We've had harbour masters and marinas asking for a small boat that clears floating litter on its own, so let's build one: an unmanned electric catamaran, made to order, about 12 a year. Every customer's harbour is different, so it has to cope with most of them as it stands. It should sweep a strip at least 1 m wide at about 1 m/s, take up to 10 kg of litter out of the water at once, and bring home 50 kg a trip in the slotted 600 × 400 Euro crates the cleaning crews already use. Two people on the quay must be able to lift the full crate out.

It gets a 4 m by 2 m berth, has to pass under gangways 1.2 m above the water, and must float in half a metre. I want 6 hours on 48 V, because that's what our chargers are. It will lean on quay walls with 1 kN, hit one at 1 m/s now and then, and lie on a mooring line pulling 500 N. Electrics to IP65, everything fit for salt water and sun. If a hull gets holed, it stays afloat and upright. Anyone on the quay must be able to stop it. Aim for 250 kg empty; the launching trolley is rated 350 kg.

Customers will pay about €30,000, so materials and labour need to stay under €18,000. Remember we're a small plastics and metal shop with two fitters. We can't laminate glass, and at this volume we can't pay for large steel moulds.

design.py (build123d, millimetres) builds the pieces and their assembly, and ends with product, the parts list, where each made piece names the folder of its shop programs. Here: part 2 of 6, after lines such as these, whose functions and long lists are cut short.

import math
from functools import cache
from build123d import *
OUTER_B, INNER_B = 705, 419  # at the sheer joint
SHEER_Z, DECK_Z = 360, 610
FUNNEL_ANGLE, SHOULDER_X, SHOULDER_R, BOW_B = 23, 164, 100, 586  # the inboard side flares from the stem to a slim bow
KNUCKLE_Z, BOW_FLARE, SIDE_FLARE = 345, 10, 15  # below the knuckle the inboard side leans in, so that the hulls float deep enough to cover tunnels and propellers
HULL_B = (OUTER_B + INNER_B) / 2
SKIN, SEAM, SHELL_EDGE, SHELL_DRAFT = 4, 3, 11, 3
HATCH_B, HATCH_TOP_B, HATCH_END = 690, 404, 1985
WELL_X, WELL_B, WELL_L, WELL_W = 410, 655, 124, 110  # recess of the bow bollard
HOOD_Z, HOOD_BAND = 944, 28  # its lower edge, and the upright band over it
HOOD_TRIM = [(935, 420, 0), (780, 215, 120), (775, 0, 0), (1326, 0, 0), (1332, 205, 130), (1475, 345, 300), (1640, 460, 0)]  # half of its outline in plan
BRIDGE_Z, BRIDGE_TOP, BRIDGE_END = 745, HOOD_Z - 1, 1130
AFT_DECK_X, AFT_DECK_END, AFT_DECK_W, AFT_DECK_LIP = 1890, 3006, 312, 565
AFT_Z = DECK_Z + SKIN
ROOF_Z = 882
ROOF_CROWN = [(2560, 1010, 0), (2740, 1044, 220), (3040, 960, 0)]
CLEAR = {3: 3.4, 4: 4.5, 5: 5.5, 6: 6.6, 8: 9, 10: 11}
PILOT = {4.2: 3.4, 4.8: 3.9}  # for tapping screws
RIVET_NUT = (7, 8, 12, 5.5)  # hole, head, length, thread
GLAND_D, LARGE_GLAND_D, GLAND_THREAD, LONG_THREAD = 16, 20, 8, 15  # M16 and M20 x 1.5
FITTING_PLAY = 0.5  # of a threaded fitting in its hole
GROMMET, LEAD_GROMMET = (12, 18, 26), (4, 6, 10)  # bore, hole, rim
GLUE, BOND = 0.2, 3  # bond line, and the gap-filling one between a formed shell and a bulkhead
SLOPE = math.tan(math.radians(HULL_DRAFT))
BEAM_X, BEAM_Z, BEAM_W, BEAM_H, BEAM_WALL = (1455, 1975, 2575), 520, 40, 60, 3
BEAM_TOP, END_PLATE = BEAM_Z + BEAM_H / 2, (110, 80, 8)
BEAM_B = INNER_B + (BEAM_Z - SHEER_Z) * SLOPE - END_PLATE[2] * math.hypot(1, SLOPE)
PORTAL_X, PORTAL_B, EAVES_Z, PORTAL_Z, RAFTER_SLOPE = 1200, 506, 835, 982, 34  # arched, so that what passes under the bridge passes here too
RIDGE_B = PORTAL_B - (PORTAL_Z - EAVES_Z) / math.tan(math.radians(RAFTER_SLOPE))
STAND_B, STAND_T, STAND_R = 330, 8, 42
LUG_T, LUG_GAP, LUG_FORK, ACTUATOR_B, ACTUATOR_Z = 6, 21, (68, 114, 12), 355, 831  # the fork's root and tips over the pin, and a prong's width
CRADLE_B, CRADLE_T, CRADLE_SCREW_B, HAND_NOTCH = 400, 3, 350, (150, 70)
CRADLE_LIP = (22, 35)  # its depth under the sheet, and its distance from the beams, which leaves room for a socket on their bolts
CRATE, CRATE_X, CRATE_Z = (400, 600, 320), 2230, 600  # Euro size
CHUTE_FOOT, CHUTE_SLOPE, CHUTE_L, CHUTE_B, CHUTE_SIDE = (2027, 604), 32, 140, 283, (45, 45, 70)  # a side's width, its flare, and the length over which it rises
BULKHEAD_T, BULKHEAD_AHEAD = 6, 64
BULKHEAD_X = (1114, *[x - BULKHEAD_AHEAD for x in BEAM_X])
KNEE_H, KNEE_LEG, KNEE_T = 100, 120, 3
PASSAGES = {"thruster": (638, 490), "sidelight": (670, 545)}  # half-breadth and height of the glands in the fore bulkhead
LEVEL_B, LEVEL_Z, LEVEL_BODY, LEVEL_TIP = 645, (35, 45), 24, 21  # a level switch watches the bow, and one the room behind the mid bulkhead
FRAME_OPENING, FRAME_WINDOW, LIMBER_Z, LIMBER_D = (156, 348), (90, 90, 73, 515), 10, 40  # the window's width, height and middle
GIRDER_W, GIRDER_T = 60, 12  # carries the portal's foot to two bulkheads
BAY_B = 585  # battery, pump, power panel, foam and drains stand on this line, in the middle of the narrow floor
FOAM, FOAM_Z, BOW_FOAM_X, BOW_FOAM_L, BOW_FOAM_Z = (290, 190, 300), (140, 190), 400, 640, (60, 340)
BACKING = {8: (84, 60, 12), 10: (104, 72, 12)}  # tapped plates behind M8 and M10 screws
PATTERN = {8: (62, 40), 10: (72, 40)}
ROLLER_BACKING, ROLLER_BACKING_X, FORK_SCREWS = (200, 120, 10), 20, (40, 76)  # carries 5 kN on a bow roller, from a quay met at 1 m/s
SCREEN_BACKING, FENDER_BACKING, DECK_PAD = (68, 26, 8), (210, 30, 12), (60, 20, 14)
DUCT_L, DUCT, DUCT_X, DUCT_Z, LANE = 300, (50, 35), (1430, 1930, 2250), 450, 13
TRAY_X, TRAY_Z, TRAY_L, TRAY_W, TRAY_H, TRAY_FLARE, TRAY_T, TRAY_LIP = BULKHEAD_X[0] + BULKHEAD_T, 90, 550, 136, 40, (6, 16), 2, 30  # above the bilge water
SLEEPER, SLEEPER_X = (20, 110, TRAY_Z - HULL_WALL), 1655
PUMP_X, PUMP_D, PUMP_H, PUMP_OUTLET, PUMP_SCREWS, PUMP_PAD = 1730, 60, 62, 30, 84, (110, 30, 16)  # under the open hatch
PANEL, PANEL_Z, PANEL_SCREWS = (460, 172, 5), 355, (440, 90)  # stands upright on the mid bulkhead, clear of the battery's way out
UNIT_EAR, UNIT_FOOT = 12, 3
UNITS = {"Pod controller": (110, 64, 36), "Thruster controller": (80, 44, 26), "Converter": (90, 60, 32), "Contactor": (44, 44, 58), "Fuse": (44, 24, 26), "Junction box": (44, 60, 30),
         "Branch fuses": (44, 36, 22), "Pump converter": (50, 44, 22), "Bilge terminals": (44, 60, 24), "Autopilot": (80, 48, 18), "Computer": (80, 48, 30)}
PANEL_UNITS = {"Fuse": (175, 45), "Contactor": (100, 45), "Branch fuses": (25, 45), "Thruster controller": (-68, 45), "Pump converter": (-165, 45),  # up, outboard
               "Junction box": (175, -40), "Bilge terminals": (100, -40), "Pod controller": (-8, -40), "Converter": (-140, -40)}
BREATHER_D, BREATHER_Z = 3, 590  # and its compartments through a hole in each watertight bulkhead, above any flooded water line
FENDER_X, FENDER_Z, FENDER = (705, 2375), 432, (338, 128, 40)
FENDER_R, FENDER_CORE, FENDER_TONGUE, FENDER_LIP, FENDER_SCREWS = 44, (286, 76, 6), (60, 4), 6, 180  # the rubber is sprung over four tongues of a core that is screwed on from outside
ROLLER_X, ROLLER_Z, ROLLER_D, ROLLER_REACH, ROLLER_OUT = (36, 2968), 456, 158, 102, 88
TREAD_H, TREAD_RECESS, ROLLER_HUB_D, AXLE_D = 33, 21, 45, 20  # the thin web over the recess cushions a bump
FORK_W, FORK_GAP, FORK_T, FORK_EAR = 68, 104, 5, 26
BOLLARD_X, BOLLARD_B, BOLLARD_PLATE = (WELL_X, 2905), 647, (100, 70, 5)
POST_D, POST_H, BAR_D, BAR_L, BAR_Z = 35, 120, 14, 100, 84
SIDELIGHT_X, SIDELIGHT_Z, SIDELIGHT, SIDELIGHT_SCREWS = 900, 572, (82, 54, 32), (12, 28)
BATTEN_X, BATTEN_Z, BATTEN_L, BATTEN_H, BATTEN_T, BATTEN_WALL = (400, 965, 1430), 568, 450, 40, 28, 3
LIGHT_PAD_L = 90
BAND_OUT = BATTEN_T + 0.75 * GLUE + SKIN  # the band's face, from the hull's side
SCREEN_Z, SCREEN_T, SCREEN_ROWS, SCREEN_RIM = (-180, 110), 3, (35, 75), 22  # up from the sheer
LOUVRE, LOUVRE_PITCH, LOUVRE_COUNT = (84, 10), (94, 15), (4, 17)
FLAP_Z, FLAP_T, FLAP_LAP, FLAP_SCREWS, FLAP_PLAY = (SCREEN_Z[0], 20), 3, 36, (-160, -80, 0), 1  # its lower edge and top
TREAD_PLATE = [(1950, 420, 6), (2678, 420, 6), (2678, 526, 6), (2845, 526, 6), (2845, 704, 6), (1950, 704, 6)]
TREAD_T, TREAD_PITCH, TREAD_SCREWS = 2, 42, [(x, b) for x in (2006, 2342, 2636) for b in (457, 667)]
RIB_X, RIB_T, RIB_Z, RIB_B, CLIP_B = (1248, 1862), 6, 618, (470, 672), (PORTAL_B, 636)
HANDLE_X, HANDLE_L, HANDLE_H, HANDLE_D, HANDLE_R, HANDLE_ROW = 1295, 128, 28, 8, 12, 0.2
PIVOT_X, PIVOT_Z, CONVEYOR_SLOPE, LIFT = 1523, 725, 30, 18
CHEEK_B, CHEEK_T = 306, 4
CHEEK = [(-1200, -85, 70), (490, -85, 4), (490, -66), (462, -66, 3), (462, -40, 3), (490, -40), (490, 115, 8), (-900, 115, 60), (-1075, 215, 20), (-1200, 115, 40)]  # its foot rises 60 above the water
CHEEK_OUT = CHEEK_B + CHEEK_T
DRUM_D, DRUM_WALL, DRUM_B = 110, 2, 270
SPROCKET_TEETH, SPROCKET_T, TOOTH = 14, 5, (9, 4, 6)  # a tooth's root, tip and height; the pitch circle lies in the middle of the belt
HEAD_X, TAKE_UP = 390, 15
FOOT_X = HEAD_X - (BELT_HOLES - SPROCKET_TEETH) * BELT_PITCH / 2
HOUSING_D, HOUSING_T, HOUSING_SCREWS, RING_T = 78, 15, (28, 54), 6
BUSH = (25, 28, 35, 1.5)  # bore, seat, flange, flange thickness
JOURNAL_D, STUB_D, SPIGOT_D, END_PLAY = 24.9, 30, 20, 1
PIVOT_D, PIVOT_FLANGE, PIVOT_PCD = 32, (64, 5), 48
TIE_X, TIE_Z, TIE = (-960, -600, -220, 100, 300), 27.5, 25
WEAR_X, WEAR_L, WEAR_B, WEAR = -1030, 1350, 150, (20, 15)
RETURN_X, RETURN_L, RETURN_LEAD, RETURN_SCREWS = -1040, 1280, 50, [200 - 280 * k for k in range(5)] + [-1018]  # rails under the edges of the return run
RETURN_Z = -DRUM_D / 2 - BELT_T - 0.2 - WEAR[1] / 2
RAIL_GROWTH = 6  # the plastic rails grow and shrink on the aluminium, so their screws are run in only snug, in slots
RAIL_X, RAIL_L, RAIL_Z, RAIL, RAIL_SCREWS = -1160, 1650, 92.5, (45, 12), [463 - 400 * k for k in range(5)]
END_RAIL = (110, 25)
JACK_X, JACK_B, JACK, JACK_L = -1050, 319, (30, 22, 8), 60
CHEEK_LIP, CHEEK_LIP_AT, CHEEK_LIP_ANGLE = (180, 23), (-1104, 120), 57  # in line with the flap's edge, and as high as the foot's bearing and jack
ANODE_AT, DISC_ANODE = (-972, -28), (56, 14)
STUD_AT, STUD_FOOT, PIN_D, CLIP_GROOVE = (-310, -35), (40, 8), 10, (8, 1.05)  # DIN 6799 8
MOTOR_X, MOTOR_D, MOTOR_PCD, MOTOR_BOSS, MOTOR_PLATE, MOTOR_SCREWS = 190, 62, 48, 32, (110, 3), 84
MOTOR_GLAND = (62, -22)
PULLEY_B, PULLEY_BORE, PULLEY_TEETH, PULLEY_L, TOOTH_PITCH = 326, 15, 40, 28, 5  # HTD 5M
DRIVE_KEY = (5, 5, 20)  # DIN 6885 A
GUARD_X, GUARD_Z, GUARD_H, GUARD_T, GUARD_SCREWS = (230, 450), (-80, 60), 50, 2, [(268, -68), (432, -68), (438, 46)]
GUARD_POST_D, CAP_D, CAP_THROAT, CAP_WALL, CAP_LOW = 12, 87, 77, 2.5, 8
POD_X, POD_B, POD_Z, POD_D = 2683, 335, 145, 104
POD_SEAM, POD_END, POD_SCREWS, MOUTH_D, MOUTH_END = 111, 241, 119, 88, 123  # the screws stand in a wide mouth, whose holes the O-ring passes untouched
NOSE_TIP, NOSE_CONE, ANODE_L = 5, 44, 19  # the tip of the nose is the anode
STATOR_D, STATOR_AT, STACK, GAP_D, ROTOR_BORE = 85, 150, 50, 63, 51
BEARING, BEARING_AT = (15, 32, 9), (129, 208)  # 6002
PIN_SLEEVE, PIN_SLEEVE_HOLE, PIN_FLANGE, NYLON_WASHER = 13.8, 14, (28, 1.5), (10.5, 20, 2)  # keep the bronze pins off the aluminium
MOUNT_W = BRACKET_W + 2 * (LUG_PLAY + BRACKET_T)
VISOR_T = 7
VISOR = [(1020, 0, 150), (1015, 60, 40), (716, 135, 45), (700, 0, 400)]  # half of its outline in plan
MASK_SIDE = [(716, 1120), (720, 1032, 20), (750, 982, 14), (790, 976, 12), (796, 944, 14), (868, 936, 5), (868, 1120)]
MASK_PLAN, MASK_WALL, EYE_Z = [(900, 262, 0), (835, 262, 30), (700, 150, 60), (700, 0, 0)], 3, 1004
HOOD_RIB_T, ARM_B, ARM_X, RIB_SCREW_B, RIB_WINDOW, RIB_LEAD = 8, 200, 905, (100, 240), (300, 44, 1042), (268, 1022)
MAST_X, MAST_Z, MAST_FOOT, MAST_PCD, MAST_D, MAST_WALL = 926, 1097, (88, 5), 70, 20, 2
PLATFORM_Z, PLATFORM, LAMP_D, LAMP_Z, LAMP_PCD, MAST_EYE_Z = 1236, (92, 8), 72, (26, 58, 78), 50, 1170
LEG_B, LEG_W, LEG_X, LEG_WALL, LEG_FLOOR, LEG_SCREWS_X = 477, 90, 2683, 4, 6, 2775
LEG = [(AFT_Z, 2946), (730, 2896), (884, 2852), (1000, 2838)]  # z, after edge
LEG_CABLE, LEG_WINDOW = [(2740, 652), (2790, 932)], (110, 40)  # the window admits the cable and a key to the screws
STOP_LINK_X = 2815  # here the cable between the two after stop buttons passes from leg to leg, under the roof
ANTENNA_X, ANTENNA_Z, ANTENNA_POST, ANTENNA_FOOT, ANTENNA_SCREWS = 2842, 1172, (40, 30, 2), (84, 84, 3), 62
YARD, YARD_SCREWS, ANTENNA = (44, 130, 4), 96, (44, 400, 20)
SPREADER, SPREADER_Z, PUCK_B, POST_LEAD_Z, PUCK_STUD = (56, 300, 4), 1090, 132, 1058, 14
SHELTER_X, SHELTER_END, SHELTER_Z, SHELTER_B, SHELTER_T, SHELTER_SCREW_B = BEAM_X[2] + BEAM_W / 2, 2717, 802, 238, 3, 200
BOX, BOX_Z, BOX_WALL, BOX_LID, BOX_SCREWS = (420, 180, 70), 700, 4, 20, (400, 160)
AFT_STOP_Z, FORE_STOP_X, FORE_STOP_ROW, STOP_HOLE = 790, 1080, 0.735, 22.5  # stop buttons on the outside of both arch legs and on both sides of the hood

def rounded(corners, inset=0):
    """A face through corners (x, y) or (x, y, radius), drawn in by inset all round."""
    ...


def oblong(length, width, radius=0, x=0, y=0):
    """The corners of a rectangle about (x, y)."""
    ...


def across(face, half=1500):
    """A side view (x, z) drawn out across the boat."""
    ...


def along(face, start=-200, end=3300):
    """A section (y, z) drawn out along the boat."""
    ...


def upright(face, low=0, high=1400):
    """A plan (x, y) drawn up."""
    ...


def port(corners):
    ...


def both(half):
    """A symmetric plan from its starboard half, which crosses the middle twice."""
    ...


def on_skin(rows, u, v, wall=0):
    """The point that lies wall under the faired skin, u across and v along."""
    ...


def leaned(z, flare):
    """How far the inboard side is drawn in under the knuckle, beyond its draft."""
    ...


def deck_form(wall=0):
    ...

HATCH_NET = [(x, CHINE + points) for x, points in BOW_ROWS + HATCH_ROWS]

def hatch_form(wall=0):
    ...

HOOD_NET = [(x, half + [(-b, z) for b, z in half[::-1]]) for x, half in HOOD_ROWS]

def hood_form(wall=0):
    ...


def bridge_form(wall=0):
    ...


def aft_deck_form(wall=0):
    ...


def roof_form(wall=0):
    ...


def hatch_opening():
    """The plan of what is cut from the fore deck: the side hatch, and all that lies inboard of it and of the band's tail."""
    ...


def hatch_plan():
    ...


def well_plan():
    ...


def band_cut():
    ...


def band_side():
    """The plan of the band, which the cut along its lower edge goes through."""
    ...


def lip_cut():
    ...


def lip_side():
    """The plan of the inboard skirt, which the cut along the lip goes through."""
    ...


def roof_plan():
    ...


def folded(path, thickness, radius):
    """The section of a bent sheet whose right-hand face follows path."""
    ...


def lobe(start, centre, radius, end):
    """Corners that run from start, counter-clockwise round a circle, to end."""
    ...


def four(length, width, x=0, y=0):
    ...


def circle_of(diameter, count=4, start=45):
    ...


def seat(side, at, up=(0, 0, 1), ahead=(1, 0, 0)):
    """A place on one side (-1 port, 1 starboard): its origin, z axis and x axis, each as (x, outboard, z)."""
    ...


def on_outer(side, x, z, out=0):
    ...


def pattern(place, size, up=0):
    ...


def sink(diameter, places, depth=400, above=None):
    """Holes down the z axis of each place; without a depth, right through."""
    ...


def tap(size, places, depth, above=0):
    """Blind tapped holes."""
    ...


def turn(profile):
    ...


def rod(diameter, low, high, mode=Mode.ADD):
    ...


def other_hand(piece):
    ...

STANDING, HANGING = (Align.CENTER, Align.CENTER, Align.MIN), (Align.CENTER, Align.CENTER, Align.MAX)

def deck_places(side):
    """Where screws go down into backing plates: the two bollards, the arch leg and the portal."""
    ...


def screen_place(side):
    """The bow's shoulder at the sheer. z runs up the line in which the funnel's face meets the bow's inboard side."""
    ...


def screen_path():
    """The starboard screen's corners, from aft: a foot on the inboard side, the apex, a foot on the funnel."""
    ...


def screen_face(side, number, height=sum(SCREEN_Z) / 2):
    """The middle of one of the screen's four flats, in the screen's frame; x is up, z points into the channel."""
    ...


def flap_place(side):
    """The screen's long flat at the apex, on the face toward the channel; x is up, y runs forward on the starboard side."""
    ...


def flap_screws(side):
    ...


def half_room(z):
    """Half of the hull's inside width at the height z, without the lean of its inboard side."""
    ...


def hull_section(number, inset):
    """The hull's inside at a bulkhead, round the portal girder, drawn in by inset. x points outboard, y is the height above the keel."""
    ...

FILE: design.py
def make_bulkhead(number):
    with BuildPart() as bulkhead:
        extrude(hull_section(number, BOND), BULKHEAD_T)
        if number == 0:
            sink(GLAND_D + FITTING_PLAY, [(b - HULL_B, z) for b, z in PASSAGES.values()])
        if number in (0, 2):
            sink(GLAND_D + FITTING_PLAY, [(LEVEL_B - HULL_B, LEVEL_Z[number // 2])])
        if number == 1:
            sink(LIMBER_D, [(LEVEL_B - HULL_B, LIMBER_Z)])  # bilge water runs to the pump
            extrude(rounded(oblong(*FRAME_OPENING, 6, BAY_B - HULL_B, TRAY_Z + FRAME_OPENING[1] / 2)), BULKHEAD_T, mode=Mode.SUBTRACT)
            extrude(rounded(oblong(*FRAME_WINDOW[:2], 15, *FRAME_WINDOW[2:])), BULKHEAD_T, mode=Mode.SUBTRACT)
        else:
            sink(BREATHER_D, [(BAY_B - HULL_B, BREATHER_Z)])
    return bulkhead.part


def make_fore_bulkhead():
    return make_bulkhead(0)


def make_ring_frame():
    return make_bulkhead(1)


def make_mid_bulkhead():
    return make_bulkhead(2)


def make_aft_bulkhead():
    return make_bulkhead(3)


def make_beam_knee():
    """z points into the hull, from the middle of the beam's bolts."""
    back = BULKHEAD_T - BULKHEAD_AHEAD
    with BuildPart() as knee:
        extrude(Plane.XZ * folded([(back, KNEE_LEG), (back, 0), (-back, 0)], KNEE_T, KNEE_T), KNEE_H / 2, both=True)
        sink(CLEAR[10], four(*PATTERN[10]))
    return knee.part


GIRDER_CLIP = (RIB_X[0] + RIB_T / 2 - PORTAL_X, 0)


def make_portal_girder():
    width, length = BACKING[10][:2]
    half = [(BULKHEAD_X[0] - PORTAL_X, GIRDER_W / 2), (-length, GIRDER_W / 2, 20), (-length / 2, width / 2, 20), (length / 2, width / 2, 20), (1.5 * length, GIRDER_W / 2, 20), (BULKHEAD_X[1] + BULKHEAD_T - PORTAL_X, GIRDER_W / 2)]
    with BuildPart() as girder:
        extrude(rounded(half + port(half[::-1])), GIRDER_T)
        sink(10, four(*PATTERN[10][::-1]))
        sink(4, [GIRDER_CLIP])
    return girder.part


def make_sleeper():
    with BuildPart() as sleeper:
        Box(*SLEEPER, align=STANDING)
    return sleeper.part


def make_pump_pad():
    with BuildPart() as pad:
        Box(*PUMP_PAD, align=STANDING)
        sink(PILOT[4.8], [(k * PUMP_SCREWS / 2, 0) for k in (-1, 1)])
    return pad.part


def make_buoyancy_block():
    with BuildPart() as block:
        Box(*FOAM, align=(Align.MIN, Align.CENTER, Align.MIN))
    return block.part


def bow_block_section():
    """In a bulkhead's frame. It lies against the outboard side, and water runs under it to the drain."""
    inboard = lambda z: BOW_B - INNER_B + leaned(z, BOW_FLARE) - half_room(z) + BOND
    return [(half_room(z) - GLUE / 2, z) for z in BOW_FOAM_Z] + [(inboard(z), z) for z in BOW_FOAM_Z[::-1]]


def make_bow_block():
    with BuildPart() as block:
        extrude(rounded(bow_block_section()), BOW_FOAM_L)
    return block.part


def make_backing_plate(size):
    length, width, thickness = BACKING[size]
    with BuildPart() as plate:
        extrude(rounded(oblong(length, width, 8)), thickness)
        sink(size, four(*PATTERN[size]))
    return plate.part


def make_small_backing_plate():
    return make_backing_plate(8)


def make_large_backing_plate():
    return make_backing_plate(10)


def make_roller_backing_plate():
    with BuildPart() as plate:
        extrude(rounded(oblong(*ROLLER_BACKING[:2], 20, ROLLER_BACKING_X)), ROLLER_BACKING[2])
        sink(8, four(*FORK_SCREWS))
    return plate.part


def make_screen_backing_plate():
    with BuildPart() as plate:
        extrude(rounded(oblong(*SCREEN_BACKING[:2], 6)), SCREEN_BACKING[2])
        sink(6, [(height - sum(SCREEN_ROWS) / 2, 0) for height in SCREEN_ROWS])
    return plate.part


def make_fender_backing_plate():
    with BuildPart() as plate:
        extrude(rounded(oblong(*FENDER_BACKING[:2], 8)), FENDER_BACKING[2])
        sink(8, [(k * FENDER_SCREWS / 2, 0) for k in (-1, 1)])
    return plate.part


def make_deck_pad():
    """Takes the tip of a tapping screw under the deck or on a bulkhead, and keeps its hole blind."""
    with BuildPart() as pad:
        Box(*DECK_PAD, align=HANGING)
        sink(PILOT[4.2], [(0, 0)], DECK_PAD[2] - 4)
    return pad.part


def make_battery_tray():
    """Its lip is bonded to the fore bulkhead; ring frame and sleeper carry the rest."""
    half, (flare, lip), relief = TRAY_W / 2 + TRAY_T, TRAY_FLARE, 4 * TRAY_T
    side = [(half, 0), (half, TRAY_H - lip), (half + flare, TRAY_H)]
    with BuildPart() as tray:
        extrude(Plane.YZ.offset(relief) * folded([(-y, z) for y, z in side[::-1]] + side, TRAY_T, TRAY_T), TRAY_L - relief)
        extrude(Plane.XZ * folded([(2 * relief, TRAY_T), (0, TRAY_T), (0, -TRAY_LIP)], TRAY_T, TRAY_T), half - relief, both=True)
    return tray.part


def unit_screws(name, x=0, y=0):
    return [(x + k * (UNITS[name][0] + UNIT_EAR) / 2, y) for k in (-1, 1)]


def make_power_panel():
    with BuildPart() as panel:
        extrude(rounded(oblong(*PANEL[:2], 10)), PANEL[2])
        sink(CLEAR[4], four(*PANEL_SCREWS))
        sink(4, [p for name, at in PANEL_UNITS.items() for p in unit_screws(name, *at)])
    return panel.part


# ---- fittings


def fender_seat():
    return rounded(oblong(*FENDER_CORE[:2], 20))


def fender_tongues():
    return [rounded(oblong(FENDER_TONGUE[0], FENDER_CORE[1] + 2 * FENDER_TONGUE[1], 2, k * FENDER_SCREWS / 2)) for k in (-1, 1)]


def make_fender():
    length, height, depth = FENDER
    with BuildPart() as fender:
        extrude(rounded(oblong(length, height, FENDER_R)), depth, taper=5)
        fillet(fender.faces().sort_by(Axis.Z)[-1].edges(), 4)
        extrude(fender_seat(), depth / 2, mode=Mode.SUBTRACT)  # air cushion
        extrude([Pos(0, 0, FENDER_LIP) * tongue for tongue in fender_tongues()], FENDER_CORE[2], mode=Mode.SUBTRACT)
    return fender.part


def make_fender_plate(thickness, tongues=()):
    with BuildPart() as plate:
        extrude([fender_seat(), *tongues], thickness)
        extrude(rounded(oblong(FENDER_SCREWS - 36, FENDER_CORE[1] - 28, 12)), thickness, mode=Mode.SUBTRACT)
        sink(CLEAR[8], [(k * FENDER_SCREWS / 2, 0) for k in (-1, 1)])
    return plate.part


def make_fender_core():
    return make_fender_plate(FENDER_CORE[2], fender_tongues())


def make_fender_spacer():
    return make_fender_plate(FENDER_LIP)


def make_roller_fork():
    half, reach, root = FORK_GAP / 2 + FORK_T, ROLLER_OUT + FORK_EAR + 5, 5 * FORK_T
    ear = [(FORK_W / 2, -1), *lobe((FORK_W / 2, root), (-ROLLER_REACH, ROLLER_OUT), FORK_EAR, (-FORK_W / 2, root)), (-FORK_W / 2, -1)]
    with BuildPart() as fork:
        extrude(Plane.YZ * folded([(-half, reach), (-half, 0), (half, 0), (half, reach)], FORK_T, 1.25 * FORK_T), 2 * ROLLER_REACH, both=True)
        add(across(rounded(ear)), mode=Mode.INTERSECT)
        sink(CLEAR[8], four(*FORK_SCREWS))
        sink(CLEAR[10], [Pos(-ROLLER_REACH, 0, ROLLER_OUT) * Rot(90, 0, 0)])
    return fork.part


def bar_profile(diameter, length, bore=0, edge=0.5):
    """A bar or sleeve with its edges broken."""
    r, inner = diameter / 2, bore / 2
    outside = [(r - edge, 0), (r, edge), (r, length - edge), (r - edge, length)]
    return outside + ([(inner + edge, length), (inner, length - edge), (inner, edge), (inner + edge, 0)] if bore else [(0, length), (0, 0)])


AXLE = bar_profile(AXLE_D - 0.2, FORK_GAP)
ROLLER_HUB = bar_profile(ROLLER_HUB_D, FORK_GAP - 1, AXLE_D, 1)
CROSS_BAR = bar_profile(BAR_D - 0.2, BAR_L, edge=2)
POST = [(POST_D / 2, 0), (POST_D / 2, POST_H, 4), (0, POST_H), (0, 0)]


def make_roller_axle():
    with BuildPart() as axle:
        turn(AXLE)
        tap(10, [Pos(0, 0, FORK_GAP), Rot(180, 0, 0)], 20)
    return axle.part


def make_roller_hub():
    with BuildPart() as hub:
        turn(ROLLER_HUB)
    return hub.part


def make_roller_tread():
    bore, rim = ROLLER_HUB_D / 2 - 0.3, ROLLER_D / 2
    with BuildPart() as tread:
        turn([(bore, 0), (bore + 12, 0), (bore + 14, TREAD_RECESS, 4), (rim - 20, TREAD_RECESS, 4), (rim - 18, 0), (rim, 0, 6), (rim, TREAD_H, 6), (bore, TREAD_H)])
    return tread.part


def make_bollard_plate():
    with BuildPart() as plate:
        extrude(rounded(oblong(*BOLLARD_PLATE[:2], 10)), BOLLARD_PLATE[2])
        sink(CLEAR[8], four(*PATTERN[8]))
    return plate.part


def make_bollard_post():
    with BuildPart() as post:
        turn(POST)
        sink(BAR_D, [Pos(0, 0, BAR_Z) * Rot(0, 90, 0)])
    return post.part


def make_bollard_bar():
    with BuildPart() as bar:
        turn(CROSS_BAR)
    return bar.part


@cache
def make_port_bollard_well():
    plan = well_plan()
    with BuildPart() as well:
        add(upright(rounded(plan, -5), DECK_Z, 800))
        add(deck_form(SKIN).translate((0, 0, -GLUE)), mode=Mode.INTERSECT)
        add(upright(rounded(plan), AFT_Z), mode=Mode.SUBTRACT)
        add(upright(rounded(oblong(2 * WELL_L, WELL_W, 0, WELL_X, -WELL_B - WELL_W / 2 - 18)), 0, DECK_Z + 1), mode=Mode.SUBTRACT)  # clear of the hull's round edge
        sink(CLEAR[8], pattern(deck_places(-1)[0], 8))
        sink(8, [(WELL_X, -WELL_B - WELL_W / 2 + 7, AFT_Z)], 10)  # drain
    return well.part


def make_starboard_bollard_well():
    return other_hand(make_port_bollard_well())


def make_box_section(length, height, depth):
    """z runs away from the hull's wall."""
    with BuildPart() as section:
        extrude(Plane.YZ * rounded(oblong(height, depth, 0, 0, depth / 2)), length)
        extrude(Plane.YZ * rounded(oblong(height, depth, 0, 0, depth / 2), BATTEN_WALL), length, mode=Mode.SUBTRACT)
    return section.part


def make_batten():
    return make_box_section(BATTEN_L, BATTEN_H, BATTEN_T)


def make_cable_duct():
    return make_box_section(DUCT_L, *DUCT)


def make_sidelight_pad():
    with BuildPart() as pad:
        Box(LIGHT_PAD_L, BATTEN_H, BATTEN_T, align=STANDING)
        sink(CLEAR[6], [(0, 0)])
        sink(PILOT[4.2], [(x, 0, BATTEN_T) for x in SIDELIGHT_SCREWS], BATTEN_T / 2)
    return pad.part


@cache
def make_starboard_guide_screen():
    low, high = SCREEN_Z
    with BuildPart() as screen:
        extrude(Pos(0, 0, low) * folded(screen_path(), SCREEN_T, 4), high - low)
        with BuildSketch(Plane(screen_face(1, 2) * Pos(0, FLAP_LAP / 2))), GridLocations(*LOUVRE_PITCH[::-1], *LOUVRE_COUNT[::-1]):
            RectangleRounded(*LOUVRE[::-1], 2)
        extrude(amount=SCREEN_T + 1, both=True, mode=Mode.SUBTRACT)
        with BuildSketch(Plane(screen_face(1, 1))):  # the stay behind it is an open frame
            RectangleRounded(high - low - 3 * SCREEN_RIM, math.dist(*screen_path()[1:3]) - 3 * SCREEN_RIM, SCREEN_RIM)
        extrude(amount=SCREEN_T + 1, both=True, mode=Mode.SUBTRACT)
        sink(CLEAR[6], [screen_face(1, foot, height) for foot in (0, 3) for height in SCREEN_ROWS], 1, SCREEN_T + 1)
        sink(CLEAR[5], [screen_place(1).inverse() * p for p in flap_screws(1)], SCREEN_T + 1)
    return screen.part


def make_port_guide_screen():
    return other_hand(make_starboard_guide_screen())


def make_screen_flap():
    """Shuts the gap between the screen and the cheek's lip; the foot's bearing and jack pass it when the conveyor is lifted."""
    def edge(height):
        near, far = ((flap_place(1) * Pos(height, y, FLAP_T)).position.Y for y in (0, 1))
        return height, (CHEEK_OUT + CHEEK_LIP[1] + FLAP_PLAY - near) / (far - near)

    low, top = FLAP_Z
    with BuildPart() as flap:
        extrude(rounded([(low, FLAP_LAP), edge(low), (*edge(top), 20), (top, FLAP_LAP)]), FLAP_T)
        sink(CLEAR[5], [(height, FLAP_LAP / 2) for height in FLAP_SCREWS])
    return flap.part


def make_flap_strip():
    low, top = FLAP_Z
    with BuildPart() as strip:
        extrude(rounded(oblong(top - low, FLAP_LAP - 8, 4, (top + low) / 2, FLAP_LAP / 2)), SCREEN_T)
        sink(CLEAR[5], [(height, FLAP_LAP / 2) for height in FLAP_SCREWS])
    return strip.part


# ---- decks, hatches and canopy


def band_holes(side):
    at = on_outer(side, SIDELIGHT_X, SIDELIGHT_Z, BAND_OUT)
    return {CLEAR[6]: [at], CLEAR[4]: [at * Pos(x, 0, 0) for x in SIDELIGHT_SCREWS]}


@cache
def make_port_fore_deck():
    with BuildPart() as deck:
        add(deck_form())
        add(deck_form(SKIN), mode=Mode.SUBTRACT)
        add(upright(rounded(hatch_opening())), mode=Mode.SUBTRACT)
        add(upright(rounded(well_plan())), mode=Mode.SUBTRACT)
        add(across(rounded(band_cut())) & upright(rounded(band_side())), mode=Mode.SUBTRACT)
        add(across(rounded(lip_cut())) & upright(rounded(lip_side())), mode=Mode.SUBTRACT)
        for diameter, places in band_holes(-1).items():
            sink(diameter, places, SKIN + 2, 2)
    return deck.part


def make_starboard_fore_deck():
    return other_hand(make_port_fore_deck())


def skin_place(rows, u, x):
    """The point and the outward normal of a faired skin, u across it at the station x."""
    low, high = 0, 1
    for _ in range(40):
        v = (low + high) / 2
        low, high = (v, high) if on_skin(rows, u, v).X < x else (low, v)
    return on_skin(rows, u, v), on_skin(rows, u, v) - on_skin(rows, u, v, 1)


def handle_place(side):
    """The middle of the handle's feet, with z square to the hatch."""
    at, out = skin_place(HATCH_NET, HANDLE_ROW, HANDLE_X)
    return seat(side, (HANDLE_X, -at.Y, at.Z), (0, -out.Y, out.Z))


def stop_places(side):
    """One side's stop buttons, on the hood and on the arch; z points outward, x aft."""
    at, out = skin_place(HOOD_NET, 0.5 + side * (FORE_STOP_ROW - 0.5), FORE_STOP_X)
    return [Plane(at, x_dir=out.cross(Vector(0, 0, side)), z_dir=out).location, seat(side, (LEG_SCREWS_X, LEG_B + LEG_W / 2, AFT_STOP_Z), (0, 1, 0))]


def handle_feet(side):
    return [handle_place(side) * Pos(k * HANDLE_L / 2, 0, 0) for k in (-1, 1)]


@cache
def make_port_side_hatch():
    with BuildPart() as hatch:
        add(hatch_form())
        add(hatch_form(SKIN), mode=Mode.SUBTRACT)
        add(upright(rounded(hatch_plan(), SEAM), AFT_Z + TREAD_T + 0.5), mode=Mode.INTERSECT)
        sink(CLEAR[5], handle_feet(-1), SKIN + 2, 2)
    return hatch.part


def make_starboard_side_hatch():
    return other_hand(make_port_side_hatch())


def section_at(form, x):
    """The section of a form, as a face in (y, z)."""
    face = Plane.YZ.offset(x).to_local_coords((form & Plane.YZ.offset(x) * Face.make_rect(4000, 4000)).face())
    return face if face.normal_at().Z > 0 else -face


def make_hatch_rib(number):
    with BuildPart() as rib:
        extrude(Pos(0, -(2, 0.25)[number] * GLUE) * section_at(hatch_form(SKIN), RIB_X[number] + RIB_T), RIB_T)
        extrude(rounded([(-RIB_B[0], RIB_Z, 6), (-RIB_B[1], RIB_Z, 6), (-RIB_B[1], 1000), (-RIB_B[0], 1000)]), RIB_T, mode=Mode.INTERSECT)
        if number == 0:
            sink(110, [(-HULL_B, 760)])
    return rib.part


def make_fore_hatch_rib():
    return make_hatch_rib(0)


def make_aft_hatch_rib():
    return make_hatch_rib(1)


def make_handle():
    with BuildPart() as handle:
        with BuildLine(Plane.XZ):
            FilletPolyline((-HANDLE_L / 2, 0), (-HANDLE_L / 2, HANDLE_H), (HANDLE_L / 2, HANDLE_H), (HANDLE_L / 2, 0), radius=HANDLE_R)
        with BuildSketch(Plane.XY), Locations((-HANDLE_L / 2, 0)):
            Circle(HANDLE_D / 2)
        sweep()
        tap(5, [Pos(k * HANDLE_L / 2, 0, 0) * Rot(180, 0, 0) for k in (-1, 1)], 10)
    return handle.part


def aft_deck_holes(side):
    return {CLEAR[8]: [p for at in deck_places(side)[1:3] for p in pattern(at, 8, SKIN)], CLEAR[4]: [seat(side, (x, b, AFT_Z)) for x, b in TREAD_SCREWS]}


@cache
def make_port_aft_deck():
    with BuildPart() as deck:
        add(aft_deck_form())
        add(aft_deck_form(SKIN), mode=Mode.SUBTRACT)
        split(bisect_by=Plane.YZ.offset(AFT_DECK_X))
        split(bisect_by=Plane.XY.offset(AFT_DECK_LIP))
        for diameter, places in aft_deck_holes(-1).items():
            sink(diameter, places, SKIN + 2, 2)
    return deck.part


def make_starboard_aft_deck():
    return other_hand(make_port_aft_deck())


def make_tread_plate():
    field = rounded(TREAD_PLATE, 19)
    x0, b0 = TREAD_SCREWS[0]
    grid = [(x0 + i * TREAD_PITCH, b0 + j * TREAD_PITCH, 45 + 90 * ((i + j) % 2)) for i in range(22) for j in range(6)]
    with BuildPart() as plate:
        with BuildSketch():
            add(rounded(TREAD_PLATE))
            with Locations(*[Location((x, b), angle) for x, b, angle in grid if field.is_inside((x, b, 0)) and (x, b) not in TREAD_SCREWS]):
                SlotOverall(34, 7, mode=Mode.SUBTRACT)
        extrude(amount=TREAD_T)
        sink(CLEAR[4], TREAD_SCREWS)
    return plate.part


def mast_holes():
    return {MAST_D - 2 * MAST_WALL: [Pos(MAST_X, 0, MAST_Z)], PILOT[4.8]: [Pos(MAST_X + x, y, MAST_Z) for x, y in circle_of(MAST_PCD)]}


@cache
def make_hood():
    with BuildPart() as hood:
        add(hood_form())
        add(hood_form(SKIN), mode=Mode.SUBTRACT)
        add(upright(rounded(both(HOOD_TRIM)), HOOD_Z), mode=Mode.INTERSECT)
        for diameter, places in mast_holes().items():
            sink(diameter, places, 40)
        sink(STOP_HOLE, [stop_places(side)[0] for side in (-1, 1)], SKIN + 2, 2)
    return hood.part


def make_bridge():
    with BuildPart() as bridge:
        add(bridge_form())
        add(bridge_form(SKIN), mode=Mode.SUBTRACT)
        split(bisect_by=Plane.YZ.offset(BRIDGE_END), keep=Keep.BOTTOM)
        split(bisect_by=Plane.XY.offset(BRIDGE_Z))
    return bridge.part


def make_hood_rib():
    foot = PORTAL_Z - BEAM_W / 2
    with BuildPart() as rib:
        extrude(Pos(0, -GLUE) * section_at(hood_form(SKIN), PORTAL_X + BEAM_H / 2), HOOD_RIB_T)
        extrude(rounded(oblong(2 * HATCH_TOP_B - 40, 400, 0, 0, foot + 200)), HOOD_RIB_T, mode=Mode.INTERSECT)
        extrude(rounded(oblong(*RIB_WINDOW[:2], 20, 0, RIB_WINDOW[2])), HOOD_RIB_T, mode=Mode.SUBTRACT)
        sink(20, [RIB_LEAD])
        sink(CLEAR[5], [(k * b, PORTAL_Z) for b in RIB_SCREW_B for k in (-1, 1)])
    return rib.part


def make_bridge_arm():
    """Stands on the bridge, and reaches over the portal to the hood's rib."""
    end, beam = PORTAL_X + BEAM_H / 2, PORTAL_Z + BEAM_W / 2
    with BuildPart() as arm:
        extrude(rounded([(ARM_X, BRIDGE_TOP), (BRIDGE_END, BRIDGE_TOP), (end - BEAM_H - 10, beam, 8), (end, beam), (end, beam + 45), (BRIDGE_END - 30, beam + 45, 60), (ARM_X, BRIDGE_TOP + 25, 10)]), HOOD_RIB_T)
    return arm.part

def make_visor():
    with BuildPart() as visor:
        add(hood_form(-VISOR_T))
        add(upright(rounded(VISOR + port(VISOR[2:0:-1]))), mode=Mode.INTERSECT)
        with Locations((MAST_X, 0, MAST_Z)):
            Cylinder(MAST_FOOT[0] / 2 + 3, 40, align=HANGING)
        with Locations((MAST_X, 0, MAST_Z)):
            Cylinder(MAST_FOOT[0] / 2 + 3, 40, align=STANDING, mode=Mode.SUBTRACT)
        add(hood_form(-GLUE / 2), mode=Mode.SUBTRACT)
        for diameter, places in mast_holes().items():
            sink(diameter, places, 40)
    return visor.part


def eye_place():
    """The forward camera's window in the mask; z looks ahead."""
    (x0, z0, _), (x1, z1, _) = MASK_SIDE[1:3]
    return Plane((x0 + (x1 - x0) * (EYE_Z - z0) / (z1 - z0), 0, EYE_Z), x_dir=(0, 1, 0), z_dir=(z1 - z0, 0, x0 - x1)).location


def make_mask():
    plan = MASK_PLAN[:-1] + port(MASK_PLAN[-2::-1])
    hollow = MASK_SIDE[:-2] + [(MASK_SIDE[-2][0] + 36, MASK_SIDE[-2][1] - 4), (MASK_SIDE[-2][0] + 36, MASK_SIDE[-1][1])]
    with BuildPart() as mask:
        add(across(rounded(MASK_SIDE)) & upright(rounded(plan)) & hood_form(SKIN + GLUE))
        add(across(rounded(hollow, MASK_WALL)) & upright(rounded(plan, MASK_WALL)) & hood_form(SKIN + MASK_WALL), mode=Mode.SUBTRACT)
        sink(20, [eye_place()], 10, 2)
    return mask.part


MAST_FOOT_PROFILE = [(MAST_D / 2 + 0.1, 0), (MAST_FOOT[0] / 2, 0), (MAST_FOOT[0] / 2, MAST_FOOT[1], 2), (26, MAST_FOOT[1]), (15, 16), (13, 26), (MAST_D / 2 + 0.1, 26)]


def make_mast_foot():
    with BuildPart() as foot:
        turn(MAST_FOOT_PROFILE)
        sink(CLEAR[5], circle_of(MAST_PCD))
    return foot.part


def make_mast():
    with BuildPart() as mast:
        rod(MAST_D, 0, PLATFORM_Z - MAST_Z)
        sink(MAST_D - 2 * MAST_WALL, [(0, 0)])
        sink(6, [Pos(-MAST_D / 2, 0, MAST_EYE_Z - MAST_Z) * Rot(0, -90, 0)], 5)
    return mast.part


def make_lamp_platform():
    r, t, socket = PLATFORM[0] / 2, PLATFORM[1], MAST_D / 2 + GLUE
    with BuildPart() as platform:
        turn([(7.5, 0), (socket, 0), (socket, -13), (socket + 1, -14), (socket + 4, -14), (socket + 5, 0), (r, 0, 2), (r, t, 2), (7.5, t)])
        sink(CLEAR[4], circle_of(LAMP_PCD, 3, 0))
    return platform.part


def leg_form(wall):
    return Solid.make_loft([Pos(0, 0, z) * rounded(oblong(end - LEG_X, LEG_W, 12, (end + LEG_X) / 2, -LEG_B), wall).outer_wire() for z, end in LEG], ruled=True)


@cache
def make_port_arch_leg():
    with BuildPart() as leg:
        add(leg_form(0))
        add(leg_form(LEG_WALL).split(Plane.XY.offset(AFT_Z + LEG_FLOOR)), mode=Mode.SUBTRACT)
        add(roof_form(SKIN).translate((0, 0, -GLUE)) + upright(rounded(oblong(400, 1200, 0, 2800)), 0, ROOF_Z), mode=Mode.INTERSECT)
        sink(CLEAR[8], pattern(deck_places(-1)[2], 8, SKIN + LEG_FLOOR), LEG_FLOOR)
        (_, low), (x, high) = LEG_CABLE
        extrude(seat(-1, (LEG_SCREWS_X, LEG_B - LEG_W / 2, low), (0, -1, 0)) * rounded(oblong(*LEG_WINDOW, 15)), LEG_WALL + 1, both=True, mode=Mode.SUBTRACT)
        sink(12, [seat(-1, (at, LEG_B - LEG_W / 2, high), (0, -1, 0)) for at in (x, STOP_LINK_X)], LEG_WALL + 1)
        sink(STOP_HOLE, stop_places(-1)[1:], LEG_WALL + 1)
    return leg.part


def make_starboard_arch_leg():
    return other_hand(make_port_arch_leg())


def antenna_place():
    """The middle of the antenna's foot, with z square to the roof."""
    (x0, z0, _), (x1, z1, _) = ROOF_CROWN[1:]
    return Plane((ANTENNA_X, 0, z0 + (z1 - z0) * (ANTENNA_X - x0) / (x1 - x0)), x_dir=(x1 - x0, 0, z1 - z0), z_dir=(z0 - z1, 0, x1 - x0)).location


def roof_holes():
    return {CLEAR[5]: [antenna_place() * Pos(x, y) for x, y in four(ANTENNA_SCREWS, ANTENNA_SCREWS)], 16: [antenna_place()]}


@cache
def make_roof():
    with BuildPart() as roof:
        add(roof_form())
        add(roof_form(SKIN), mode=Mode.SUBTRACT)
        add(along(rounded(roof_plan())), mode=Mode.SUBTRACT)
        for diameter, places in roof_holes().items():
            sink(diameter, places, SKIN + 2, 2)
    return roof.part


def make_antenna_foot():
    with BuildPart() as foot:
        extrude(rounded(oblong(*ANTENNA_FOOT[:2], 10)), ANTENNA_FOOT[2])
        sink(CLEAR[5], four(ANTENNA_SCREWS, ANTENNA_SCREWS))
        sink(16, [(0, 0)])
    return foot.part


def post_cut():
    """The top of the antenna's foot, seen from the top of its post."""
    return Plane(Pos(-ANTENNA_X, 0, -ANTENNA_Z) * antenna_place() * Pos(0, 0, ANTENNA_FOOT[2]))


POST_SECTION = oblong(*ANTENNA_POST[:2], 2 * ANTENNA_POST[2])


def make_antenna_post():
    with BuildPart() as post:
        extrude(rounded(POST_SECTION), -200)
        extrude(rounded(POST_SECTION, ANTENNA_POST[2]), -200, mode=Mode.SUBTRACT)
        split(bisect_by=post_cut())
        sink(LEAD_GROMMET[1], [Pos(0, 0, POST_LEAD_Z - ANTENNA_Z) * Rot(90, 0, 0)])
    return post.part


def make_antenna_yard():
    with BuildPart() as yard:
        extrude(rounded(oblong(YARD[0] + 6, YARD[1], 8)), YARD[2])
        sink(CLEAR[5], [(0, k * YARD_SCREWS / 2) for k in (-1, 1)])
        sink(16, [(0, 0)])
    return yard.part


def make_antenna_spreader():
    half = lobe((SPREADER[0] / 2, 24), (0, PUCK_B), 14, (-SPREADER[0] / 2, 24))
    with BuildPart() as spreader:
        extrude(rounded(half + [(-c[0], -c[1], *c[2:]) for c in half]), SPREADER[2])
        extrude(rounded(POST_SECTION, -GLUE), SPREADER[2], mode=Mode.SUBTRACT)
        sink(CLEAR[8], [(0, k * PUCK_B) for k in (-1, 1)])
    return spreader.part


# ---- cross frame


BEAM_NUTS = {"Fore": [], "Mid": [Pos(0, k * CRADLE_SCREW_B, BEAM_H / 2) for k in (-1, 1)], "Portal": [Pos(BEAM_H / 2, k * b, 0) * Rot(0, 90, 0) for b in RIB_SCREW_B for k in (-1, 1)]}
BEAM_NUTS["Aft"] = BEAM_NUTS["Mid"] + [Pos(BEAM_W / 2, k * SHELTER_SCREW_B, 0) * Rot(0, 90, 0) for k in (-1, 1)]


def nut_seats(places):
    """Countersunk holes, in which rivet nuts lie flush."""
    hole, head = RIVET_NUT[:2]
    sink(hole, places, BEAM_WALL)
    with Locations(*places):
        Cone(hole / 2, head / 2, (head - hole) / 2, align=HANGING, mode=Mode.SUBTRACT)


def make_beam(which):
    """A box section across the boat, its ends cut to the hulls' draft."""
    lean = BEAM_H / 2 * SLOPE
    with BuildPart() as beam:
        extrude(Plane.YZ * rounded([(-BEAM_B + lean, -BEAM_H / 2), (BEAM_B - lean, -BEAM_H / 2), (BEAM_B + lean, BEAM_H / 2), (-BEAM_B - lean, BEAM_H / 2)]), BEAM_W / 2, both=True)
        add(across(rounded(oblong(BEAM_W, BEAM_H), BEAM_WALL)), mode=Mode.SUBTRACT)
        if BEAM_NUTS[which]:
            nut_seats(BEAM_NUTS[which])
    return beam.part


def make_fore_beam():
    return make_beam("Fore")


def make_mid_beam():
    return make_beam("Mid")


def make_aft_beam():
    return make_beam("Aft")


def make_end_plate():
    with BuildPart() as plate:
        extrude(rounded(oblong(*END_PLATE[:2], 10)), END_PLATE[2])
        sink(CLEAR[10], four(*PATTERN[10]))
        sink(10, [(0, 0)])  # vent
    return plate.part


RIDGE_MITRE, EAVES_MITRE = RAFTER_SLOPE / 2, (90 - RAFTER_SLOPE) / 2
RAFTER_L, PORTAL_LEG_L = math.hypot(PORTAL_B - RIDGE_B, PORTAL_Z - EAVES_Z), EAVES_Z - DECK_Z - END_PLATE[2]


def make_portal_beam():
    half, lean = BEAM_W / 2, BEAM_W / 2 * math.tan(math.radians(RIDGE_MITRE))
    with BuildPart() as beam:
        extrude(Plane.YZ * rounded([(-RIDGE_B + lean, -half), (RIDGE_B - lean, -half), (RIDGE_B + lean, half), (-RIDGE_B - lean, half)]), BEAM_H / 2, both=True)
        add(across(rounded(oblong(BEAM_H, BEAM_W), BEAM_WALL)), mode=Mode.SUBTRACT)
        nut_seats(BEAM_NUTS["Portal"])
    return beam.part


def make_portal_member(length, *mitres):
    """A box section along z, mitred at its start and its end; x points to the outside of the arch."""
    half = BEAM_W / 2
    low, high = (half * math.tan(math.radians(mitre)) for mitre in mitres)
    with BuildPart() as member:
        add(across(rounded([(-half, low), (half, -low), (half, length + high), (-half, length - high)]), BEAM_H / 2))
        add(upright(rounded(oblong(BEAM_W, BEAM_H), BEAM_WALL), -half), mode=Mode.SUBTRACT)
    return member.part


def make_portal_leg():
    return make_portal_member(PORTAL_LEG_L, 0, EAVES_MITRE)


def make_portal_rafter():
    return make_portal_member(RAFTER_L, EAVES_MITRE, RIDGE_MITRE)


def make_actuator_lug():
    """Its fork straddles the rafter."""
    (root, tips, prong), inside = LUG_FORK, BEAM_H / 2 + GLUE / 2
    fork = [(inside + prong, tips, 4), (inside, tips), (inside, root), (-inside, root), (-inside, tips), (-inside - prong, tips, 4)]
    with BuildPart() as lug:
        extrude(rounded(lobe((-inside - prong, root - prong, 20), (0, 0), 12, (inside + prong, root - prong, 20)) + fork), LUG_T)
        sink(PIN_D + 0.2, [(0, 0)])
    return lug.part


def make_pivot_stand():
    x, z, rim = BEAM_X[0] - PIVOT_X, BEAM_Z - PIVOT_Z, 14
    left, right, low = x - BEAM_W / 2 - rim, x + BEAM_W / 2 + rim, z - BEAM_H / 2 - rim
    with BuildPart() as stand:
        extrude(rounded([(left, low, 10), *lobe((right, low, 10), (0, 0), STAND_R, (left, z + BEAM_H / 2, 30))]), STAND_T)
        extrude(rounded(oblong(BEAM_W, BEAM_H, 0, x, z), -GLUE), STAND_T, mode=Mode.SUBTRACT)
        sink(PIVOT_D + 0.3, [(0, 0)])
        sink(6, circle_of(PIVOT_PCD))
    return stand.part


def cradle_screws():
    return [(x, k * CRADLE_SCREW_B) for x in BEAM_X[1:] for k in (-1, 1)]


def make_cradle():
    """A lip is folded down along each side, to stiffen the strip beside the hand notch."""
    start, end = BEAM_X[1] - BEAM_W / 2, BEAM_X[2] + BEAM_W / 2 - 1
    depth, clear = CRADLE_LIP
    fore, aft = BEAM_X[1] + BEAM_W / 2 + clear, BEAM_X[2] - BEAM_W / 2 - clear
    with BuildPart() as cradle:
        extrude(rounded(oblong(end - start, 2 * CRADLE_B - 20, 10, (start + end) / 2)), CRADLE_T)
        extrude(Plane.YZ.offset(fore) * folded([(CRADLE_B, -depth), (CRADLE_B, CRADLE_T), (-CRADLE_B, CRADLE_T), (-CRADLE_B, -depth)], CRADLE_T, 4), aft - fore)
        extrude(rounded(oblong(*CRATE[:2], 34, CRATE_X), 10), CRADLE_T, mode=Mode.SUBTRACT)
        for k in (-1, 1):  # a hand goes down here to each of the crate's hand holes
            extrude(rounded(oblong(HAND_NOTCH[0], 2 * HAND_NOTCH[1], 20, CRATE_X, k * (CRATE[1] / 2 - 10))), CRADLE_T, mode=Mode.SUBTRACT)
        sink(CLEAR[5], cradle_screws())
    return cradle.part


CHUTE_AT = Pos(CHUTE_FOOT[0], 0, CHUTE_FOOT[1]) * Rot(0, CHUTE_SLOPE, 0)


def make_chute():
    """x runs down the slope, z = 0 is its face. It stays 25 clear of the lifted conveyor and its cleats."""
    (width, flare, rise), slope, relief = CHUTE_SIDE, math.radians(CHUTE_SLOPE), 8
    foot = CHUTE_FOOT[1] - BEAM_TOP - CRADLE_T
    side = [(CHUTE_B, 0), (CHUTE_B + width * math.cos(math.radians(flare)), width * math.sin(math.radians(flare)))]
    with BuildPart() as chute:
        extrude(Plane.YZ.offset(-CHUTE_L) * folded(side[::-1] + [(-y, z) for y, z in side], CRADLE_T, 4), CHUTE_L - relief)
        extrude(Plane.XZ * folded([(foot * math.sin(slope), -foot * math.cos(slope)), (0, 0), (-2 * relief, 0)], CRADLE_T, 4), CHUTE_B - relief, both=True)
        for k in (-1, 1):
            corner = rounded([(0, k * 12), (rise, k * width), (rise, 2 * k * width), (0, 2 * k * width)])
            extrude(Pos(-CHUTE_L, k * CHUTE_B) * Rot(k * flare, 0, 0) * corner, CRADLE_T + 1, both=True, mode=Mode.SUBTRACT)
    return chute.part


def make_shelter():
    with BuildPart() as shelter:
        extrude(Plane.XZ * folded([(SHELTER_END, SHELTER_Z), (SHELTER_X, SHELTER_Z), (SHELTER_X, BEAM_Z - 20)], SHELTER_T, 4), SHELTER_B, both=True)
        sink(CLEAR[5], [Pos(SHELTER_X, y, z) * Rot(0, 90, 0) for y, z in four(*BOX_SCREWS, 0, BOX_Z) + [(k * SHELTER_SCREW_B, BEAM_Z) for k in (-1, 1)]])
    return shelter.part


# ---- conveyor


def make_cheek(drive):
    with BuildPart() as cheek:
        with BuildSketch():
            add(rounded(CHEEK))
            with Locations((FOOT_X, 0)):
                SlotCenterToCenter(2 * TAKE_UP, BUSH[2] + 1, mode=Mode.SUBTRACT)
                with GridLocations(0, HOUSING_SCREWS[1], 1, 2):
                    SlotCenterToCenter(2 * TAKE_UP + HOUSING_SCREWS[0], CLEAR[6], mode=Mode.SUBTRACT)
            with Locations(*[(x, RETURN_Z) for x in RETURN_SCREWS[1:]]):
                SlotCenterToCenter(2 * RAIL_GROWTH, CLEAR[5], mode=Mode.SUBTRACT)
        extrude(amount=CHEEK_T)
        sink(BUSH[2] + 1, [(0, 0), (HEAD_X, 0)])
        sink(CLEAR[6], four(*HOUSING_SCREWS) + four(*HOUSING_SCREWS, HEAD_X) + [ANODE_AT])
        sink(CLEAR[5], [(RETURN_SCREWS[0], RETURN_Z)])  # holds the return rail where the belt runs onto it
        sink(CLEAR[10], [(x, TIE_Z) for x in TIE_X] + [STUD_AT])
        sink(CLEAR[8], [(x, RAIL_Z) for x in RAIL_SCREWS])
        if drive:
            sink(MOTOR_D + 10, [(MOTOR_X, 0)])
            sink(CLEAR[6], four(MOTOR_SCREWS, MOTOR_SCREWS, MOTOR_X) + GUARD_SCREWS)
            sink(GLAND_D + FITTING_PLAY, [MOTOR_GLAND])
    return cheek.part


def make_drive_cheek():
    return make_cheek(True)


def make_plain_cheek():
    return make_cheek(False)


def make_jack_lug():
    with BuildPart() as lug:
        extrude(rounded([(-JACK[0] / 2, 0), (JACK[0] / 2, 0), (JACK[0] / 2, JACK[1], 6), (-JACK[0] / 2, JACK[1], 6)]), JACK[2])
        sink(CLEAR[8] - 0.5, [(0, JACK_B - CHEEK_OUT)])
    return lug.part


def make_cheek_lip():
    length, height = CHEEK_LIP
    with BuildPart() as lip:
        extrude(rounded([(-length / 2, 0), (length / 2, 0), (length / 2, height, 3), (-length / 2, height, 3)]), CHEEK_T)
    return lip.part


def make_tie_bar():
    """The wear rails float between the ends of its slots."""
    with BuildPart() as bar:
        Box(TIE, 2 * CHEEK_B, TIE)
        tap(10, [seat(k, (0, CHEEK_B, 0), (0, 1, 0)) for k in (-1, 1)], 20)
        with BuildSketch():
            with GridLocations(0, 2 * WEAR_B, 1, 2):
                SlotCenterToCenter(RAIL_GROWTH, CLEAR[5])
        extrude(amount=TIE / 2, both=True, mode=Mode.SUBTRACT)
    return bar.part


def make_wear_rail():
    with BuildPart() as rail:
        Box(WEAR_L, *WEAR, align=(Align.MIN, Align.CENTER, Align.MIN))
        sink(PILOT[4.8], [(x - WEAR_X, 0) for x in TIE_X])
    return rail.part


def make_return_rail():
    """y is up. Both ends are bevelled, to lead the belt on."""
    lean = WEAR[1] / 2 * math.tan(math.radians(RETURN_LEAD))
    with BuildPart() as rail:
        extrude(rounded([(-lean, -WEAR[1] / 2), (RETURN_L + lean, -WEAR[1] / 2), (RETURN_L - lean, WEAR[1] / 2), (lean, WEAR[1] / 2)]), WEAR[0])
        sink(PILOT[4.8], [(x - RETURN_X, 0) for x in RETURN_SCREWS])
    return rail.part


def make_top_rail():
    with BuildPart() as rail:
        Box(RAIL_L, *RAIL, align=(Align.MIN, Align.CENTER, Align.MAX))
        sink(8, [(x - RAIL_X, 0) for x in RAIL_SCREWS])
    return rail.part


def make_end_rail():
    with BuildPart() as rail:
        Box(END_RAIL[1], END_RAIL[0], RAIL[1], align=HANGING)
    return rail.part


HOUSING = bar_profile(HOUSING_D, HOUSING_T, BUSH[1])


def make_bush_housing():
    with BuildPart() as housing:
        turn(HOUSING)
        sink(CLEAR[6], four(*HOUSING_SCREWS))
    return housing.part


def make_nut_ring():
    with BuildPart() as ring:
        rod(HOUSING_D, 0, RING_T)
        sink(BUSH[2] + 1, [(0, 0)])
        sink(6, four(*HOUSING_SCREWS))
    return ring.part


def stepped(*steps, start=0, edge=0.5):
    """The profile of a solid shaft from its steps (diameter, end), with its ends chamfered."""
    points = [p for (d, end), begin in zip(steps, [start] + [s[1] for s in steps]) for p in ((d / 2, begin), (d / 2, end))]
    (r0, z0), (r1, z1) = points[0], points[-1]
    return [(0, z0), (r0 - edge, z0), (r0, z0 + edge), *points[1:-1], (r1, z1 - edge), (r1 - edge, z1), (0, z1)]


def pin_profile(head, height, *body, head_end=0):
    """A headed pin with a groove for its clip. z = 0 is the shoulder that the pinned piece lies against."""
    grip = body[-1][1]
    return stepped((head, head_end), *body, (CLIP_GROOVE[0], grip + CLIP_GROOVE[1]), (body[-1][0], grip + 4), start=-height)


STUB_STEPS = [(SPIGOT_D, DRUM_B + SPROCKET_T), (STUB_D, CHEEK_OUT - BUSH[3] - END_PLAY)]
DRUM_STUB = stepped(*STUB_STEPS, (JOURNAL_D, CHEEK_OUT + HOUSING_T), start=DRUM_B, edge=1)
DRIVE_STUB = stepped(*STUB_STEPS, (JOURNAL_D, PULLEY_B), (PULLEY_BORE - 0.02, PULLEY_B + PULLEY_L), start=DRUM_B, edge=1)
PIVOT_PIN = stepped((PIVOT_FLANGE[0], 0), (PIVOT_D, STAND_B + STAND_T - CHEEK_OUT - HOUSING_T - BUSH[3] - END_PLAY), (JOURNAL_D, STAND_B + STAND_T - CHEEK_OUT), start=-PIVOT_FLANGE[1], edge=1)
STUD_L = ACTUATOR_B - LUG_GAP / 2 - CHEEK_OUT
ACTUATOR_STUD = pin_profile(STUD_FOOT[0], STUD_L, (22, 0), (PIN_D, LUG_GAP), head_end=STUD_FOOT[1] - STUD_L)
ACTUATOR_PIN = pin_profile(16, 4, (PIN_D, LUG_GAP + 2 * LUG_T + 0.5))
BRACKET_GRIP = PIN_FLANGE[1] + MOUNT_W + NYLON_WASHER[2] + 0.5
BRACKET_PIN_PROFILE = pin_profile(PIN_FLANGE[0], 6, (PIN_D, BRACKET_GRIP))
SLEEVE_BORE = PIN_D + 0.2
PIN_SLEEVE_PROFILE = [(SLEEVE_BORE / 2, 0), (PIN_FLANGE[0] / 2, 0), (PIN_FLANGE[0] / 2, PIN_FLANGE[1]), (PIN_SLEEVE / 2, PIN_FLANGE[1]),
                      *[(r, PIN_FLANGE[1] + MOUNT_W - back) for r, back in ((PIN_SLEEVE / 2, 0.5), (PIN_SLEEVE / 2 - 0.5, 0), (SLEEVE_BORE / 2, 0))]]


def key_shape(high):
    """The parallel key of a pulley, which stands along z from the pulley's hub."""
    slot = rounded(oblong(DRIVE_KEY[0], DRIVE_KEY[2], DRIVE_KEY[0] / 2, 0, PULLEY_L / 2 - 1))
    return Solid.extrude(Plane.YZ.offset(PULLEY_BORE / 2 - 3) * slot, (high, 0, 0))


def make_drum_stub():
    with BuildPart() as stub:
        turn(DRUM_STUB)
    return stub.part


def make_drive_stub():
    with BuildPart() as stub:
        turn(DRIVE_STUB)
        add(key_shape(6).translate((0, 0, PULLEY_B)), mode=Mode.SUBTRACT)
    return stub.part


def make_drum_shell():
    with BuildPart() as shell:
        rod(DRUM_D, -DRUM_B, DRUM_B)
        sink(DRUM_D - 2 * DRUM_WALL, [(0, 0)])
    return shell.part


def make_drum_sprocket():
    """Shuts the drum's end; its teeth stand in the belt's holes, and keep it on track."""
    (root, tip, height), r = TOOTH, DRUM_D / 2
    with BuildPart() as sprocket:
        with BuildSketch():
            Circle(r)
            with PolarLocations(0, SPROCKET_TEETH, 90):
                add(rounded([(r - 1, -root / 2), (r + 1, -root / 2), (r + height, -tip / 2, 1.5), (r + height, tip / 2, 1.5), (r + 1, root / 2), (r - 1, root / 2)]))
        extrude(amount=SPROCKET_T)
        sink(SPIGOT_D + GLUE, [(0, 0)])
        sink(24, circle_of(72, 6))  # drains
    return sprocket.part


def make_pivot_pin():
    with BuildPart() as pin:
        turn(PIVOT_PIN)
        sink(CLEAR[6], circle_of(PIVOT_PCD))
    return pin.part


def make_actuator_stud():
    with BuildPart() as stud:
        turn(ACTUATOR_STUD)
        tap(10, [Pos(0, 0, ACTUATOR_STUD[0][1]) * Rot(180, 0, 0)], 20)
    return stud.part


def make_actuator_pin():
    with BuildPart() as pin:
        turn(ACTUATOR_PIN)
    return pin.part


def make_motor_plate():
    with BuildPart() as plate:
        with BuildSketch():
            RectangleRounded(MOTOR_PLATE[0], MOTOR_PLATE[0], 5)
            with GridLocations(MOTOR_SCREWS, MOTOR_SCREWS, 2, 2):
                SlotCenterToCenter(8, CLEAR[6], mode=Mode.SUBTRACT)  # to tighten the belt
        extrude(amount=MOTOR_PLATE[1])
        sink(MOTOR_BOSS + 0.3, [(0, 0)])
        sink(CLEAR[5], circle_of(MOTOR_PCD))
    return plate.part


def make_belt_guard():
    """z runs outboard from the cheek."""
    low, high = GUARD_Z
    with BuildPart() as guard:
        extrude(Plane.YZ.offset(GUARD_X[0]) * folded([(high, 0), (high, GUARD_H), (low, GUARD_H), (low, 0)], GUARD_T, GUARD_T), GUARD_X[1] - GUARD_X[0])
    return guard.part


def guard_opening(low):
    """What fits across the inside of the guard, from the height low."""
    left, right, top = GUARD_Z[0] + GUARD_T + GLUE / 2, GUARD_Z[1] - GUARD_T - GLUE / 2, GUARD_H - GUARD_T
    return rounded([(left, low), (right, low), (right, top, GUARD_T + 1), (left, top, GUARD_T + 1)])


def make_guard_end():
    with BuildPart() as end:
        extrude(guard_opening(1), GUARD_T)
    return end.part


def make_guard_post():
    with BuildPart() as post:
        rod(GUARD_POST_D, 0, GUARD_H - GUARD_T)
        tap(6, [Rot(180, 0, 0)], 15)
    return post.part


def make_pulley_cap():
    """Covers the motor's pulley and shuts the guard's forward end; in the guard's frame."""
    start, flange, roof = GUARD_X[0], 10, GUARD_H - GUARD_T
    with BuildPart() as cap:
        with Locations((MOTOR_X, 0, CAP_LOW)):
            Cylinder(CAP_D / 2, GUARD_H - CAP_LOW, align=STANDING)
        split(bisect_by=Plane.YZ.offset(start - GLUE), keep=Keep.BOTTOM)
        extrude(Pos(0, 0, CAP_LOW) * rounded(oblong(start - MOTOR_X, CAP_THROAT, 0, (start + MOTOR_X) / 2)), roof - CAP_LOW)
        extrude(Plane.YZ.offset(start) * guard_opening(CAP_LOW), flange)
        with Locations((MOTOR_X, 0, 0)):
            Cylinder(CAP_D / 2 - CAP_WALL, roof - CAP_WALL, align=STANDING, mode=Mode.SUBTRACT)
            Box(CAP_D, CAP_THROAT - 2 * CAP_WALL, roof - CAP_WALL, align=(Align.MIN, Align.CENTER, Align.MIN), mode=Mode.SUBTRACT)
    return cap.part


# ---- pods; z runs aft from the nose, x is up

SPIGOT_R, GROOVE_W, NOSE_END = STATOR_D / 2 - 0.03, 3.3, BEARING_AT[0] + BEARING[2]
ANODE_R, COLLAR_R, BORE_R, SEAT_END = NOSE_TIP + (POD_D / 2 - NOSE_TIP) * ANODE_L / NOSE_CONE, MOUTH_D / 2 - 0.03, STATOR_D / 2 + 0.025, BEARING_AT[1] + BEARING[2]
